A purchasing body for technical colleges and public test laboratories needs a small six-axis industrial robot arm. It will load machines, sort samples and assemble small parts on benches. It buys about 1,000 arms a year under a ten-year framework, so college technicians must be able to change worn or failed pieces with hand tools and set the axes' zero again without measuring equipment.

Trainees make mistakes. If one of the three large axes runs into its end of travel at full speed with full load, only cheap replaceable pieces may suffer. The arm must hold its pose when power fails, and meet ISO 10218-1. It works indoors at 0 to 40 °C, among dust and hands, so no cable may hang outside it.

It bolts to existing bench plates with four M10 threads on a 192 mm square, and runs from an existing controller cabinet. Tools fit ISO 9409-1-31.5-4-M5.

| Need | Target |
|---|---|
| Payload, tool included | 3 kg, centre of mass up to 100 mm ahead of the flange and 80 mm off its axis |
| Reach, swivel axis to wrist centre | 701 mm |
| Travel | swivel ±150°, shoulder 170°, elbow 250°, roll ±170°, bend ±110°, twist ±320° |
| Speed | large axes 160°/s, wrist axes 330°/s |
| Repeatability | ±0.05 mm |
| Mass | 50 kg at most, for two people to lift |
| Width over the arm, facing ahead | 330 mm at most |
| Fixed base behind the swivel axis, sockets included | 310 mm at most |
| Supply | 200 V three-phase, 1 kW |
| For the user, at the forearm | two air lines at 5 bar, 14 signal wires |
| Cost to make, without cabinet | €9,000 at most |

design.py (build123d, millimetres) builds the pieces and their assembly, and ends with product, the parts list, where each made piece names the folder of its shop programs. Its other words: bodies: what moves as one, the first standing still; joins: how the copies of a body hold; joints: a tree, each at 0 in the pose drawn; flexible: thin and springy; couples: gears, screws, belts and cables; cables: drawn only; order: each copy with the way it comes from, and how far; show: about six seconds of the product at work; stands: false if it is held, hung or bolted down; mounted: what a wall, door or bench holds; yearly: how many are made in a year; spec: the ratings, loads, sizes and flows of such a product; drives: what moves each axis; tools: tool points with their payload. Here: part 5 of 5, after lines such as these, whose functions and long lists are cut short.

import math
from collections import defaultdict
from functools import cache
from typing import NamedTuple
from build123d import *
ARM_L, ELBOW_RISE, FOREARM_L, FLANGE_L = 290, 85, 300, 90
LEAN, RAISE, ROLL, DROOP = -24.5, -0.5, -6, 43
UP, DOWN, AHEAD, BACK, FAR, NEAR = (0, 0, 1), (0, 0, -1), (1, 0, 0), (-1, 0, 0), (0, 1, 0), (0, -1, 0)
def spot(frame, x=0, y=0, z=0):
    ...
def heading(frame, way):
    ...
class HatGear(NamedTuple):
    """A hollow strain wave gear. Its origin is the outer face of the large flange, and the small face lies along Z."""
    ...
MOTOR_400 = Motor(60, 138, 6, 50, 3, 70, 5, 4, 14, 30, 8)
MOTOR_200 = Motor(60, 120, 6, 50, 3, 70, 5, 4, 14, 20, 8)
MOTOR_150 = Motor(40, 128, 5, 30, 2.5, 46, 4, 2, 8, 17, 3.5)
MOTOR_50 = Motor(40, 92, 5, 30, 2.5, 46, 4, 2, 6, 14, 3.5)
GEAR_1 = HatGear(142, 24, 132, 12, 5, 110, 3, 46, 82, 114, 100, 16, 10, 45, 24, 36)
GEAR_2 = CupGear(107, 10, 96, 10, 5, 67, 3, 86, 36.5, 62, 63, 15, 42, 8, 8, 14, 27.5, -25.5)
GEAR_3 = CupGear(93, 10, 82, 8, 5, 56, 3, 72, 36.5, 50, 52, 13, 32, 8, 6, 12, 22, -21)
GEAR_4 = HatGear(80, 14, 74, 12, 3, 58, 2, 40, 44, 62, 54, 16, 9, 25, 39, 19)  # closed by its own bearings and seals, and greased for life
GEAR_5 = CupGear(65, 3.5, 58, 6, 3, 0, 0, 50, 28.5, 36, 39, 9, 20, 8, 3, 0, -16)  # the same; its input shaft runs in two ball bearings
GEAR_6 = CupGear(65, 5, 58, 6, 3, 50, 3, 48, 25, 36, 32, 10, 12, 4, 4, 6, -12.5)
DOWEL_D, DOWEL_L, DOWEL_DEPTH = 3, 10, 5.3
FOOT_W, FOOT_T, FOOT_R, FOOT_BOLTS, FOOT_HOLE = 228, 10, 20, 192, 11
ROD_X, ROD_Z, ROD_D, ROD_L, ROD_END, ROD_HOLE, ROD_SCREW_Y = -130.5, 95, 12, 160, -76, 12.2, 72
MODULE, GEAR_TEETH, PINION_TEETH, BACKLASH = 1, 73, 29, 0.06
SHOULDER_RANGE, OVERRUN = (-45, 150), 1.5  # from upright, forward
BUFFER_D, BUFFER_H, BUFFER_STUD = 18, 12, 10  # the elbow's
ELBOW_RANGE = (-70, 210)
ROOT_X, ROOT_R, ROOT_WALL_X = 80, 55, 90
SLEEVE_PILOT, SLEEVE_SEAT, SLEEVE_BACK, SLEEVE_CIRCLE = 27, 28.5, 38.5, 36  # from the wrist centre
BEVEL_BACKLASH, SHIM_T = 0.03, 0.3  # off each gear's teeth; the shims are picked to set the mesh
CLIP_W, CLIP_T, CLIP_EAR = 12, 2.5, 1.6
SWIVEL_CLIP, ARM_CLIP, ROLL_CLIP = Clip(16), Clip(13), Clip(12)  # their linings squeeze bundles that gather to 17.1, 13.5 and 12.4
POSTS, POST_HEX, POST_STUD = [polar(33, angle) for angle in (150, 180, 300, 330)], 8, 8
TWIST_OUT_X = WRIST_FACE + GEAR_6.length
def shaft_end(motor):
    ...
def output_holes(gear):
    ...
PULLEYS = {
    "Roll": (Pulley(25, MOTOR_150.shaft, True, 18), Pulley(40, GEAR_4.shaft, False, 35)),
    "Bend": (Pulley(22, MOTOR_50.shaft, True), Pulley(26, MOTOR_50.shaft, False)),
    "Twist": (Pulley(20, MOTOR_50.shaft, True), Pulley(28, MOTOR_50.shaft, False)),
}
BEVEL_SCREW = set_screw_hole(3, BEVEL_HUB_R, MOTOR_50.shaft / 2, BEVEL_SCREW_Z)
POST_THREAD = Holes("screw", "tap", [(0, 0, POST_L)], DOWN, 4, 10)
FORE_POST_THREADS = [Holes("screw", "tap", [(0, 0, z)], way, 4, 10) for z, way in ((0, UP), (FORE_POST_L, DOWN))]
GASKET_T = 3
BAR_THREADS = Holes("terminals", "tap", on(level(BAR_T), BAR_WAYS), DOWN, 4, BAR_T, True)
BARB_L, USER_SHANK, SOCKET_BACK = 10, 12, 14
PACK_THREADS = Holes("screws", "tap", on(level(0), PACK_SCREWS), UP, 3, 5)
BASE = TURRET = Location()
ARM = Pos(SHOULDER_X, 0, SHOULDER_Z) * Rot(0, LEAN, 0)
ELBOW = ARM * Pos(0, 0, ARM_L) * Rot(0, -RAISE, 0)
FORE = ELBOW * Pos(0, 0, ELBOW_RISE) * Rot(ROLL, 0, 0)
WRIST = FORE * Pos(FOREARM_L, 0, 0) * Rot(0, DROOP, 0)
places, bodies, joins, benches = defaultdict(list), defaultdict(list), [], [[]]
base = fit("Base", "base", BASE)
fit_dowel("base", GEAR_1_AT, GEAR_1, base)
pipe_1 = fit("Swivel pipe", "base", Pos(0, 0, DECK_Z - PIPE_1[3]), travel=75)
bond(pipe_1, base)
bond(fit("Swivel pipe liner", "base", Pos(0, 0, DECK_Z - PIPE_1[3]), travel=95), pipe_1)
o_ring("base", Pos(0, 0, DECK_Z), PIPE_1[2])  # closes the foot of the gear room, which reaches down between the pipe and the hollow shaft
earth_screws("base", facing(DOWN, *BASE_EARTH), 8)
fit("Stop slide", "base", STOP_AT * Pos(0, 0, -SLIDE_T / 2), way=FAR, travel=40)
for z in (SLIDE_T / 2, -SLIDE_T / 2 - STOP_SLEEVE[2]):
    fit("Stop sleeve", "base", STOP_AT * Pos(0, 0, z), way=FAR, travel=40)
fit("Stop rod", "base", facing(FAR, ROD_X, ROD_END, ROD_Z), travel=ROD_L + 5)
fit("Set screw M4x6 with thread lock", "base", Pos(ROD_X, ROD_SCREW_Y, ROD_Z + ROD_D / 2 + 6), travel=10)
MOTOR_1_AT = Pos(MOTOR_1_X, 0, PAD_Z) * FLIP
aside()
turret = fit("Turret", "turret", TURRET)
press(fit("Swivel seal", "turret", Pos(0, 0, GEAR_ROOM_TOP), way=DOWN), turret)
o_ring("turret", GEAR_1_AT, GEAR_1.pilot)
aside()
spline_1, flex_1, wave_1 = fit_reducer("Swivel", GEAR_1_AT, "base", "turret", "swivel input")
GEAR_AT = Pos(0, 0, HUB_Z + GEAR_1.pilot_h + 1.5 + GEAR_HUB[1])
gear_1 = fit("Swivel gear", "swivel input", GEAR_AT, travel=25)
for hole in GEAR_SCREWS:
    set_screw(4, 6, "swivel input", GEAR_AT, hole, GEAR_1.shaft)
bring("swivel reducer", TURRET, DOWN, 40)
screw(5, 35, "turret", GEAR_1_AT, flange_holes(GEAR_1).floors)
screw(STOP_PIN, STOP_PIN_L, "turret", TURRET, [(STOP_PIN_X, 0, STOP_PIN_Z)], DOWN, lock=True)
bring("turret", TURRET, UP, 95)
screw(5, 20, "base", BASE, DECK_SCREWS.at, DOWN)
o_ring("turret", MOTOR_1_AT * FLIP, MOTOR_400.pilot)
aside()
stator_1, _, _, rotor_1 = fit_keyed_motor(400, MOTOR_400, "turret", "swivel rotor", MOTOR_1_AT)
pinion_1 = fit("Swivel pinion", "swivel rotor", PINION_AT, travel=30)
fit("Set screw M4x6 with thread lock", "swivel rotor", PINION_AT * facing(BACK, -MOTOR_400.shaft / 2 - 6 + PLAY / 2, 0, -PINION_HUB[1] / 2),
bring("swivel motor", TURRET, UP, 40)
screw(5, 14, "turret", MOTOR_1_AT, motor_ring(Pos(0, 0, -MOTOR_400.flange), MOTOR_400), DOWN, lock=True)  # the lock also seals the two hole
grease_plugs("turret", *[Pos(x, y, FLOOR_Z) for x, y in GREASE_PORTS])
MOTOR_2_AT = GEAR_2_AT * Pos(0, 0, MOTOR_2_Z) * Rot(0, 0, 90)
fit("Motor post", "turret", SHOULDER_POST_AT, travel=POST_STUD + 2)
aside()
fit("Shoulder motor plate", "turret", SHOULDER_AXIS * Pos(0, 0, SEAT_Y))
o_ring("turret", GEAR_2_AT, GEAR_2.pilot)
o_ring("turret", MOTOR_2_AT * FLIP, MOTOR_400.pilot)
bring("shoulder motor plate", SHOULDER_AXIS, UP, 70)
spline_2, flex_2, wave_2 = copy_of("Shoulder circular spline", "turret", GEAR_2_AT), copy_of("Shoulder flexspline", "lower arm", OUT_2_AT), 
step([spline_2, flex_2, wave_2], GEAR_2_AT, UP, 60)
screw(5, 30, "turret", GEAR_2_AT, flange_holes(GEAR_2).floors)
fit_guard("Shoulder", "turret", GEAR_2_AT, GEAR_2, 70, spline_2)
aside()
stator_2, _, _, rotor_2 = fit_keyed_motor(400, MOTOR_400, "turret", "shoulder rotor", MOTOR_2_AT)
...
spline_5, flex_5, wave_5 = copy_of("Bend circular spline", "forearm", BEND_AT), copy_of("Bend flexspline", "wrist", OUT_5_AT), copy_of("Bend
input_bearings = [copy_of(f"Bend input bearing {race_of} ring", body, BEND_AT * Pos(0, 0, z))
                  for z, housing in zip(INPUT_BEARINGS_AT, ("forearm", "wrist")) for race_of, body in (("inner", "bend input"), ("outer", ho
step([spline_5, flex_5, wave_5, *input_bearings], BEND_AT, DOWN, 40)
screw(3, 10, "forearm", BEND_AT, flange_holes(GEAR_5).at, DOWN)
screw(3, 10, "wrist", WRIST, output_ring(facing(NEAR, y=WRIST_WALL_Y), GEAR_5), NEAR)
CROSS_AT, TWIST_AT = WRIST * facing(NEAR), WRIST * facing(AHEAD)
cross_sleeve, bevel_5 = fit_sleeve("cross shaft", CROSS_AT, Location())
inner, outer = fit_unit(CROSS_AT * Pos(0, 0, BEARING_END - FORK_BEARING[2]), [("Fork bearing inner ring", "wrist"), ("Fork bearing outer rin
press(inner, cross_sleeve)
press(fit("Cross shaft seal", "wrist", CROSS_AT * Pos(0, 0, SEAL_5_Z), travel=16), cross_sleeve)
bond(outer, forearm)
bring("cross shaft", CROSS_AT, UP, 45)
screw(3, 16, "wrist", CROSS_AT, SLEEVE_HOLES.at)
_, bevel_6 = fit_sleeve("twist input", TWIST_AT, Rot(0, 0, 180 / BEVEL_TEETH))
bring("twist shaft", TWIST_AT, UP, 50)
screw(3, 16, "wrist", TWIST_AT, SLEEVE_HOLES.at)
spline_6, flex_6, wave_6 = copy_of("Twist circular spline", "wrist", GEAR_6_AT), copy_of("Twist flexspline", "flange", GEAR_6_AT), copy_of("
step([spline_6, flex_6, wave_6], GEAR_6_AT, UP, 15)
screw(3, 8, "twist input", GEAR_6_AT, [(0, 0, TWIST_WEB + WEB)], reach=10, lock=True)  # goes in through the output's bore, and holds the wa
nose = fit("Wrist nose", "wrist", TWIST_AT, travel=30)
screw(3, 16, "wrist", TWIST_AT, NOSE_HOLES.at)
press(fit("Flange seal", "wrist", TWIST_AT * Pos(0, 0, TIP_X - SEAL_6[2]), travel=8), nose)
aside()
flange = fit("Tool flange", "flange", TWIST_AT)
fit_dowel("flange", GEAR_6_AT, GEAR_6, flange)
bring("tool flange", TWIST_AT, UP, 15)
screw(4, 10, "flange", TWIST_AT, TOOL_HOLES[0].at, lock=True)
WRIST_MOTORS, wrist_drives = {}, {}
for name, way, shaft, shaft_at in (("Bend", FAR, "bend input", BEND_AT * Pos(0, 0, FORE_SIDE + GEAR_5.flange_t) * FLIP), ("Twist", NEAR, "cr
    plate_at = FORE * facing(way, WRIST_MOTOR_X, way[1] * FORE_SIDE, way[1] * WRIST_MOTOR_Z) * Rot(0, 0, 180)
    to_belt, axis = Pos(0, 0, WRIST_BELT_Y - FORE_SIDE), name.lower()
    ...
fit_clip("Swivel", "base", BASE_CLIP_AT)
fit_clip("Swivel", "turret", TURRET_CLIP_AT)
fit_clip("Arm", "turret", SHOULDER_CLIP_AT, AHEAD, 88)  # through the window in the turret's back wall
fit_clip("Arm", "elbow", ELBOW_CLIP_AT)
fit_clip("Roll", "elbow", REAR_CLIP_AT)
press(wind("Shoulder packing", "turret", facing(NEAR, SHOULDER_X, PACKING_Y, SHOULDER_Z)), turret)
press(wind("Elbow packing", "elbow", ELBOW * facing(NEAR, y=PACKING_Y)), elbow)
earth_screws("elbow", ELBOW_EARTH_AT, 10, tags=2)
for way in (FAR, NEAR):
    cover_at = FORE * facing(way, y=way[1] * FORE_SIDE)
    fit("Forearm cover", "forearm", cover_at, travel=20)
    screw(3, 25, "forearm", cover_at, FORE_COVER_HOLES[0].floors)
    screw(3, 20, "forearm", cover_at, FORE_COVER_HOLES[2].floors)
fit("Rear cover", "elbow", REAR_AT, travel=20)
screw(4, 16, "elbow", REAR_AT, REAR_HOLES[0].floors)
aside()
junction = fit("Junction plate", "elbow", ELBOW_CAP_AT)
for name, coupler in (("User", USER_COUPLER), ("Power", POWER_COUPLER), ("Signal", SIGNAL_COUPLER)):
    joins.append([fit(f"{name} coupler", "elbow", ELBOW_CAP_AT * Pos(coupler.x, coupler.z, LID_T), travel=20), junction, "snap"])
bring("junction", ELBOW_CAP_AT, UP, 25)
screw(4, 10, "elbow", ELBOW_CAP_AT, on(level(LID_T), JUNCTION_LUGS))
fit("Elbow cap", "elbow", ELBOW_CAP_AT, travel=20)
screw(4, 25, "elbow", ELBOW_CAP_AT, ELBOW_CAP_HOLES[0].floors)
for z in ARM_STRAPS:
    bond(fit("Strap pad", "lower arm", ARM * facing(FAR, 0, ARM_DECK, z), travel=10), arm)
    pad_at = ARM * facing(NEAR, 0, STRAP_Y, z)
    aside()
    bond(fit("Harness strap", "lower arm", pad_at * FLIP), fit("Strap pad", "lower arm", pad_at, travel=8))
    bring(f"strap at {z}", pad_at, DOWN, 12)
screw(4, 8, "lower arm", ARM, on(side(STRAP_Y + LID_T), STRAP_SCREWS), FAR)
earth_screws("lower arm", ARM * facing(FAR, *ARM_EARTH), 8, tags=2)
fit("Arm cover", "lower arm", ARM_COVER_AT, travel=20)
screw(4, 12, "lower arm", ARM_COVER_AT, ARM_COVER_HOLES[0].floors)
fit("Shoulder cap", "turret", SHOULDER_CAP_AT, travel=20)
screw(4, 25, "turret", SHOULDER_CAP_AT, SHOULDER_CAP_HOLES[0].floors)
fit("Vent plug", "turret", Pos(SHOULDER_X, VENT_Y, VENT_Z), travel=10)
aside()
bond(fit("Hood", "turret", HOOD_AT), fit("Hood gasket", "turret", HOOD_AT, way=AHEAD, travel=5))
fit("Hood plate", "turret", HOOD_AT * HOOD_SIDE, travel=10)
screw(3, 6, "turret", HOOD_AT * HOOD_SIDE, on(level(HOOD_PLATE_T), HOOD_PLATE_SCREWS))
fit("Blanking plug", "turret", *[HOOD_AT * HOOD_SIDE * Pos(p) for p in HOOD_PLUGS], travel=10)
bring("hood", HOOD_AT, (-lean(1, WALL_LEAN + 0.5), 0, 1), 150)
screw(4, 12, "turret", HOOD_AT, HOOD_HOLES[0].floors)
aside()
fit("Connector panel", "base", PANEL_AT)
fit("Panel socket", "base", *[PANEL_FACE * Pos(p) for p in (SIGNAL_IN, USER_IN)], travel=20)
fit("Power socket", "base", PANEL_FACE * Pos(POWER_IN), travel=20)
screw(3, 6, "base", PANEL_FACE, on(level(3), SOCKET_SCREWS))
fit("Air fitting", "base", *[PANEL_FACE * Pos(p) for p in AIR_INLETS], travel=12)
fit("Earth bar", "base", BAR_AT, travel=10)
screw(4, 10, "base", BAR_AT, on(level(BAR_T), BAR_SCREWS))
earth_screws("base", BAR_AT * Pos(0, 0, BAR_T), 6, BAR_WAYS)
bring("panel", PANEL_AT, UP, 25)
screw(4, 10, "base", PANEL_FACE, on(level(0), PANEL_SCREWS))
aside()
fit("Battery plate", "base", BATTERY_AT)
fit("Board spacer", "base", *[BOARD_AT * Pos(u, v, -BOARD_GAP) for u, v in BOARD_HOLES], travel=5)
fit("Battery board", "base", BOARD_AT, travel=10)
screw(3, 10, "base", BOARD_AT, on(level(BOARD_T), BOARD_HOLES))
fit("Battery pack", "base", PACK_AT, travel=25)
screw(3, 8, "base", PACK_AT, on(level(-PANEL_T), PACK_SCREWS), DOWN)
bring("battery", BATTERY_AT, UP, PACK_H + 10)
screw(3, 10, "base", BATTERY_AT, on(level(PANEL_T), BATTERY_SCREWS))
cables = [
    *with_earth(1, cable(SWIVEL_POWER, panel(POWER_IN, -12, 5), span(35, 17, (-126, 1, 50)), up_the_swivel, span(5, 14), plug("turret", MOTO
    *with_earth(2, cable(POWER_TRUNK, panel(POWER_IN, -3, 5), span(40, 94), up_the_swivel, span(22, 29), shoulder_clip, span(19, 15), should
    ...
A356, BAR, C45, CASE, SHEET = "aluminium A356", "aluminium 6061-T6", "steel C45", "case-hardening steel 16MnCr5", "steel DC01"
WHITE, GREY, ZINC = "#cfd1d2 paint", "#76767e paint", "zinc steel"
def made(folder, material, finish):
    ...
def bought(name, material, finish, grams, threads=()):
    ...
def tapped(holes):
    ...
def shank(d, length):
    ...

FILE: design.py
def motor_parts(watts, motor, torque, grams):
    name = f"AC servomotor {watts} W 200 V {torque} N m at 3000 rpm, 6000 rpm at most, shaft {motor.shaft} x {motor.shaft_l}, with oil seal, 24 V brake {torque} N m and absolute encoder"
    return {
        f"Stator {watts} W": bought(name, "steel", "black paint", 0.55 * grams),
        f"Rotor {watts} W": bought(name, "steel", "steel", 0.2 * grams, tapped(shaft_end(motor)) if motor.shaft > 10 else ()),
        f"Brake {watts} W": bought(name, "steel", "dark grey paint", 0.22 * grams),
        f"Encoder {watts} W": bought(name, "PBT-GF30", "#a02020 plastic", 0.03 * grams),
    }


def reducer_parts(joint, gear, size, ratio, grams):
    hollow = isinstance(gear, HatGear)
    kind = "sealed hollow shaft " if hollow else "" if gear.pilot else "sealed input shaft "
    name = f"strain wave reducer size {size}, {ratio}:1, {kind}unit with crossed roller bearing ({joint.lower()})"
    threads, bearings = tapped(output_holes(gear)[0]), () if gear.pilot else (("inner", 1.5), ("outer", 2.5))
    return {
        **{f"{joint} input bearing {race_of} ring": bought(name, "steel", "steel", weight) for race_of, weight in bearings},
        f"{joint} circular spline": bought(name, "steel", "steel", (0.43 if hollow else 0.62) * grams, threads if hollow else ()),
        f"{joint} flexspline": bought(name, "steel", "blackened steel", (0.42 if hollow else 0.24) * grams, () if hollow else threads),
        f"{joint} wave generator": bought(name, "steel", "steel", (0.15 if hollow else 0.14) * grams),
    }


def pulley_part(pulley, grams):
    name = f"timing pulley HTD 3M, {pulley.teeth} teeth, for a 6 mm belt, {'two' if pulley.flanged else 'no'} flanges{', with hub' * bool(pulley.hub_d)}, bore {pulley.bore} H7"
    return bought(name, "aluminium", "anodised aluminium", grams, tapped(pulley.screw))


def hinge(name, on_body, moves, frame, way=UP, limits=None, pose=0):
    joint = {"name": name, "type": "hinge", "on": on_body, "moves": moves, "at": spot(frame), "axis": heading(frame, way)}
    return {**joint, "range": [v - pose for v in limits]} if limits else joint


def strain_wave(rotor, joint, ratio, wave, flex):
    return {"follows": rotor, "drive": joint, "ratio": ratio, "between": [wave, flex], "unit": True}


stator_5, rotor_5, drive_5, pulley_5, belt_5 = wrist_drives["bend"]
stator_6, rotor_6, drive_6, pulley_6, belt_6 = wrist_drives["twist"]

product = {
    "name": "Six-axis industrial robot arm, 3 kg payload",
    "yearly": 1000,
    "pieces": {
        "Base": made("base", A356, GREY),
        "Turret": made("turret", A356, WHITE),
        "Hood": made("hood", A356, WHITE),
        "Shoulder cap": made("shoulder_cap", A356, WHITE),
        "Lower arm": made("lower_arm", A356, WHITE),
        "Arm cover": made("arm_cover", A356, WHITE),
        "Elbow housing": made("elbow_housing", A356, WHITE),
        "Elbow cap": made("elbow_cap", A356, WHITE),
        "Rear cover": made("rear_cover", A356, WHITE),
        "Forearm": made("forearm", A356, WHITE),
        "Forearm cover": made("forearm_cover", A356, WHITE),
        "Wrist body": made("wrist_body", A356, WHITE),
        "Wrist nose": made("wrist_nose", BAR, WHITE),
        "Roll housing": made("roll_housing", BAR, WHITE),
        "Zero block": made("zero_block", BAR, WHITE),
        "Stop slide": made("stop_slide", C45, ZINC),
        "Shoulder motor plate": made("shoulder_motor_plate", BAR, "aluminium"),
        "Elbow motor plate": made("elbow_motor_plate", BAR, "aluminium"),
        "Swivel pipe": made("swivel_pipe", C45, "blackened steel"),
        "Roll pipe": made("roll_pipe", C45, "blackened steel"),
        "Bevel sleeve": made("bevel_sleeve", C45, "blackened steel"),
        "Bevel shaft": made("bevel_shaft", "alloy steel 42CrMo4", "blackened steel"),
        "Tool flange": made("tool_flange", C45, "brass"),
        "Swivel gear": made("swivel_gear", CASE, "steel"),
        "Swivel pinion": made("swivel_pinion", CASE, "steel"),
        "Connector panel": made("connector_panel", SHEET, GREY),
        "Battery plate": made("battery_plate", SHEET, GREY),
        "Hood plate": made("hood_plate", SHEET, WHITE),
        "Air plate": made("air_plate", SHEET, WHITE),
        "Fork lid": made("fork_lid", SHEET, WHITE),
        "Strike plate": made("strike_plate", SHEET, "brass"),
        "Harness strap": made("harness_strap", SHEET, ZINC),
        "Junction plate": made("junction_plate", SHEET, ZINC),
        "Wrist motor plate": made("wrist_motor_plate", SHEET, ZINC),
        "Roll motor plate": made("roll_motor_plate", SHEET, ZINC),
        "Shoulder loop guard": {**made("shoulder_loop_guard", "acetal (POM)", "white plastic"), "flexible": True},
        "Elbow loop guard": {**made("elbow_loop_guard", "acetal (POM)", "white plastic"), "flexible": True},
        "Battery board": made("battery_board", "FR4", "green plastic"),
        **motor_parts(400, MOTOR_400, 1.27, 2200),
        **motor_parts(200, MOTOR_200, 0.64, 1600),
        **motor_parts(150, MOTOR_150, 0.48, 950),
        **motor_parts(50, MOTOR_50, 0.16, 600),
        **reducer_parts("Swivel", GEAR_1, 32, 50, 4500),
        **reducer_parts("Shoulder", GEAR_2, 25, 160, 1500),
        **reducer_parts("Elbow", GEAR_3, 20, 120, 980),
        **reducer_parts("Roll", GEAR_4, 17, 50, 900),
        **reducer_parts("Bend", GEAR_5, 14, 80, 340),
        **reducer_parts("Twist", GEAR_6, 14, 50, 320),
        "Shaft bearing inner ring": {"bought": "BEARING 688"},
        "Shaft bearing outer ring": {"bought": "BEARING 688"},
        "Fork bearing inner ring": bought("ball bearing 6809-2RS, 45 x 58 x 7", "steel", "steel", 12),
        "Fork bearing outer ring": bought("ball bearing 6809-2RS, 45 x 58 x 7", "steel", "steel", 28),
        "Swivel seal": bought("lip seal 30 x 40 x 7", "rubber NBR", "black rubber", 5),
        "Flange seal": bought("lip seal 40 x 50 x 4", "rubber NBR", "black rubber", 4),
        "Cross shaft seal": bought("lip seal 8 x 16 x 4", "rubber NBR", "black rubber", 1),
        **{name: {"bought": f"ORING {name.split()[1]}", "material": "rubber NBR", "finish": "black rubber"} for name in places if name.startswith("O-ring")},
        "Hood gasket": bought(f"self-adhesive EPDM foam tape 4 x {GASKET_T}", "foam", "black rubber", 0.6),
        **{f"{joint} motor pulley": pulley_part(PULLEYS[joint][0], grams) for joint, grams in (("Roll", 11), ("Bend", 6), ("Twist", 5))},
        **{f"{joint} pulley": pulley_part(PULLEYS[joint][1], grams) for joint, grams in (("Roll", 20), ("Bend", 8), ("Twist", 10))},
        "Bevel gear": bought("mitre gear module 1, 20 teeth, cut, hardened and lapped as a pair, bore 6 H7", "case-hardening steel 16MnCr5", "steel", 15, tapped(BEVEL_SCREW)),
        "Shim": bought(f"shim ring DIN 988 6 x 12 x {SHIM_T}", "steel", "steel", 0.2),
        "Roll belt": bought("toothed belt HTD 180-3M-6, 3 mm pitch", "rubber CR", "black rubber", 3),
        **{f"{joint} belt": bought(f"toothed belt HTD 282-3M-6, 3 mm pitch ({joint.lower()})", "rubber CR", "black rubber", 5) for joint in ("Bend", "Twist")},
        "Key": bought("parallel key DIN 6885 A 5 x 5 x 12", "steel", "steel", 2),
        "Diamond pin": bought(f"diamond locating pin {DOWEL_D} x {DOWEL_L}, shank m6, head e7", "steel", "steel", 0.5),
        "Circlip": {**bought("snap ring for bores SB 16, without lugs, section 1.75 x 1", "spring steel", "blackened steel", 0.5), "flexible": True},
        "Buffer": bought("urethane stop buffer 18 x 12, 90 Shore A, with stud M6 x 10", "TPU", "black rubber", 9, shank(6, BUFFER_STUD)),
        "Shoulder buffer": bought("urethane stop buffer 20 x 30, 90 Shore A, with stud M6 x 10", "TPU", "black rubber", 18, shank(6, BUFFER_STUD)),
        "Stop rod": bought(f"ground shaft {ROD_D} h6 x {ROD_L}, hard chromed", "steel", "chrome", 142),
        "Stop sleeve": bought("urethane buffer sleeve 25 x 12.5 x 50, 90 Shore A", "TPU", "black rubber", 22),
        "Clip post": bought("hexagon standoff M4 x 30, female, 8 across flats", "aluminium", "aluminium", 4, [thread for holes in FORE_POST_THREADS for thread in tapped(holes)]),

        "Motor post": bought("hexagon standoff M4 x 35, male and female, 8 across flats", "aluminium", "aluminium", 5, shank(4, POST_STUD) + tapped(POST_THREAD)),
        "Board spacer": bought("brass spacer 6 x 3.2 x 5", "brass", "brass", 1),
        "Washer M4": {"bought": "ISO7089 M4"},
        "Spring washer M4": bought("spring washer DIN 127 B4", "spring steel", ZINC, 0.2),
        **{f"{joint} packing": bought("EPDM foam tape 3 thick, wound round the harness", "foam", "black rubber", 1) for joint in ("Shoulder", "Elbow")},
        **{f"{joint} slot liner": {**bought("self-adhesive polyamide wear tape 19 x 0.5", "PA6", "white plastic", 3), "flexible": True} for joint in ("Shoulder", "Elbow")},
        "Swivel pipe liner": bought("polyamide tube 26 x 24", "PA6", "white plastic", 8),
        "Roll pipe liner": bought("polyamide tube 16 x 15", "PA6", "white plastic", 2),
        **{f"{name} clip": bought(f"rubber-lined P-clip {clip.bore}, band {CLIP_W}, for M4", "steel", ZINC, 7) for name, clip in (("Swivel", SWIVEL_CLIP), ("Arm", ARM_CLIP), ("Roll", ROLL_CLIP))},
        "Earth bar": bought("earth bar 72 x 10 x 6, six ways M4", "brass", "tin", 31, tapped(BAR_THREADS)),
        "Strap pad": bought("self-adhesive firm EPDM foam strip 38 x 12 x 4", "foam", "black rubber", 0.6),
        "Earth tag": bought("ring terminal M4", "copper", "tin", 0.3),
        "Vent plug": bought("vent plug M10 x 1", "steel", WHITE, 8, shank(10, 5)),
        "Blanking plug": bought("blanking plug M10 x 1", "steel", WHITE, 8, shank(10, 5)),
        "Air fitting": bought("push-in air fitting M5 for 4 mm tube, with barb", "brass", "blackened steel", 3, shank(5, 4)),
        "User socket": bought("16-pole keyed socket M20 x 1.5 with cap, 2 A", "PA6-GF30", "black plastic", 30, shank(20, USER_SHANK)),
        "Panel socket": bought("keyed circular socket MS3102 20-29, 17 contacts, 500 V 13 A", "aluminium", "dark grey paint", 45),  # the two have their inserts turned differently
        "Power socket": bought("keyed circular socket MS3102 28-12, 26 contacts, 500 V 13 A", "aluminium", "dark grey paint", 85),
        "User coupler": bought("panel-mount plug and socket, 16 poles at 3 mm, keyed and latched, crimp contacts, 600 V 5 A", "PA66 V0", "black plastic", 6),
        "Power coupler": bought("panel-mount plug and socket, 24 poles at 4.2 mm, keyed and latched, crimp contacts, 600 V 9 A", "PA66 V0", "white plastic", 20),
        "Signal coupler": bought("panel-mount plug and socket, 28 poles at 3 mm, keyed and latched, crimp contacts, 600 V 5 A", "PA66 V0", "black plastic", 10),
        "Battery pack": bought("lithium primary battery pack 3.6 V 7.2 Ah, two ER17505 with diodes in a case, with plug", "ABS", "#304890 plastic", 68, tapped(PACK_THREADS)),
        "Countersunk screw M3x8": {"bought": "ISO10642 M3x8", "finish": "blackened steel"},
        **{name: {"bought": f"ISO4762 {name.split()[1]}", "finish": ZINC if "M3" in name else "blackened steel"} for name in places if name.startswith("Screw")},
        **{name: {"bought": f"ISO4026 {name.split()[2]}", "finish": "blackened steel"} for name in places if name.startswith("Set screw")},
    },
    "bodies": bodies,
    # Glue is retaining compound, or the tapes' own. The hubs' O-rings, seals, keys and inner rings (k5, m5) are pressed against a shoulder or floor, the pins (m6) to their depth.
    "joins": joins,
    "joints": [
        hinge("swivel", "base", "turret", TURRET, UP, (-170, 170)),
        hinge("shoulder", "turret", "lower arm", ARM, FAR, SHOULDER_RANGE, LEAN),
        hinge("elbow", "lower arm", "elbow", ELBOW, NEAR, ELBOW_RANGE, RAISE),
        hinge("roll", "elbow", "forearm", FORE * Pos(ROOT_X, 0, 0), AHEAD, (-190, 190), ROLL),
        hinge("bend", "forearm", "wrist", WRIST, FAR, (-125, 125), DROOP),
        hinge("twist", "wrist", "flange", WRIST * Pos(TWIST_OUT_X, 0, 0), AHEAD, (-360, 360)),
        hinge("swivel input", "turret", "swivel input", GEAR_AT),
        hinge("swivel rotor", "turret", "swivel rotor", MOTOR_1_AT, DOWN),
        hinge("shoulder rotor", "turret", "shoulder rotor", MOTOR_2_AT),
        hinge("elbow rotor", "elbow", "elbow rotor", MOTOR_3_AT),
        hinge("roll input", "elbow", "roll input", GEAR_4_AT),
        hinge("roll rotor", "elbow", "roll rotor", MOTOR_4_AT),
        hinge("bend input", "forearm", "bend input", BEND_AT, DOWN),
        hinge("bend rotor", "forearm", "bend rotor", WRIST_MOTORS["bend"]),
        hinge("twist input", "wrist", "twist input", TWIST_AT * Pos(0, 0, SLEEVE_SEAT)),
        hinge("cross shaft", "wrist", "cross shaft", CROSS_AT * Pos(0, 0, SLEEVE_SEAT)),
        hinge("twist rotor", "forearm", "twist rotor", WRIST_MOTORS["twist"]),
    ],
    "couples": [
        strain_wave("swivel input", "swivel", -51, wave_1, flex_1),
        {"follows": "swivel rotor", "drive": "swivel input", "ratio": -GEAR_TEETH / PINION_TEETH, "between": [pinion_1, gear_1]},
        strain_wave("shoulder rotor", "shoulder", -160, wave_2, flex_2),
        strain_wave("elbow rotor", "elbow", -120, wave_3, flex_3),
        strain_wave("roll input", "roll", 51, wave_4, spline_4),
        {"follows": "roll rotor", "drive": "roll input", "between": [drive_4, pulley_4], "belt": belt_4},
        strain_wave("bend input", "bend", -80, wave_5, flex_5),
        {"follows": "bend rotor", "drive": "bend input", "between": [drive_5, pulley_5], "belt": belt_5},
        strain_wave("twist input", "twist", -50, wave_6, flex_6),
        {"follows": "cross shaft", "drive": "twist input", "ratio": -1, "between": [bevel_5, bevel_6]},
        # The motor sits in the forearm, so bending also turns the flange, by 1 degree in 50, which the controller takes out
        {"follows": "twist rotor", "drive": "cross shaft", "between": [drive_6, pulley_6], "belt": belt_6},
    ],
    # The ratings are estimates, within the reducer's and within what the motor gives through it at 70%; a belt passes 96% and the mitre pair 97%.
    # Bend: 0.16 x 26 / 22 x 0.96 x 80 x 0.7 = 10.2 N m. Twist, less 0.6 for its two lip seals: 0.16 x 28 / 20 x 0.96 x 0.97 x 50 x 0.7 - 0.6 = 6.7 N m.
    # At full speed the three motors turn at 5100, 5910 and 5830 rpm.
    "drives": [
        {"joint": "swivel", "by": [stator_1, rotor_1], "rated": 99, "peak": 281, "speed": 210, "brake": True},
        {"joint": "shoulder", "by": [stator_2, rotor_2], "rated": 87, "peak": 229, "speed": 180, "brake": True},
        {"joint": "elbow", "by": [stator_3, rotor_3], "rated": 52, "peak": 113, "speed": 225, "brake": True},
        {"joint": "roll", "by": [stator_4, rotor_4], "rated": 9, "peak": 27, "speed": 375, "brake": True},
        {"joint": "bend", "by": [stator_5, rotor_5], "rated": 8.9, "peak": 26, "speed": 375, "brake": True},
        {"joint": "twist", "by": [stator_6, rotor_6], "rated": 5.5, "peak": 16, "speed": 500, "brake": True, "with": "bend"},
    ],
    "tools": [{"on": flange, "at": spot(WRIST, FLANGE_L), "payload_kg": 3}],
    "cables": cables,
    "order": benches[0],
    "show": [
        {"move": {"shoulder": 65, "elbow": -12, "roll": 6, "bend": -5}, "seconds": 1.2},
        {"move": {"shoulder": 30, "elbow": 0, "bend": 30, "twist": 90}, "seconds": 0.8},
        {"move": {"swivel": -100, "roll": 96, "twist": -270}, "seconds": 1.3},
        {"move": {"shoulder": 70, "elbow": 20, "roll": 6, "bend": 25}, "seconds": 1},
        {"move": {"swivel": 70, "shoulder": 20, "elbow": 35, "bend": -95, "twist": 120}, "seconds": 1.5},
        {"move": {"swivel": 0, "shoulder": 0, "elbow": 0, "roll": 0, "bend": 0, "twist": 0}, "seconds": 1},
    ],
    "stands": False,
    "mounted": ["Base-1"],
    "spec": {"grams": 45000, "volts": 200, "watts": 1000, "mates": [[flange, "PCD 31.5"], ["Base-1", f"holes {FOOT_BOLTS}"]]},
}
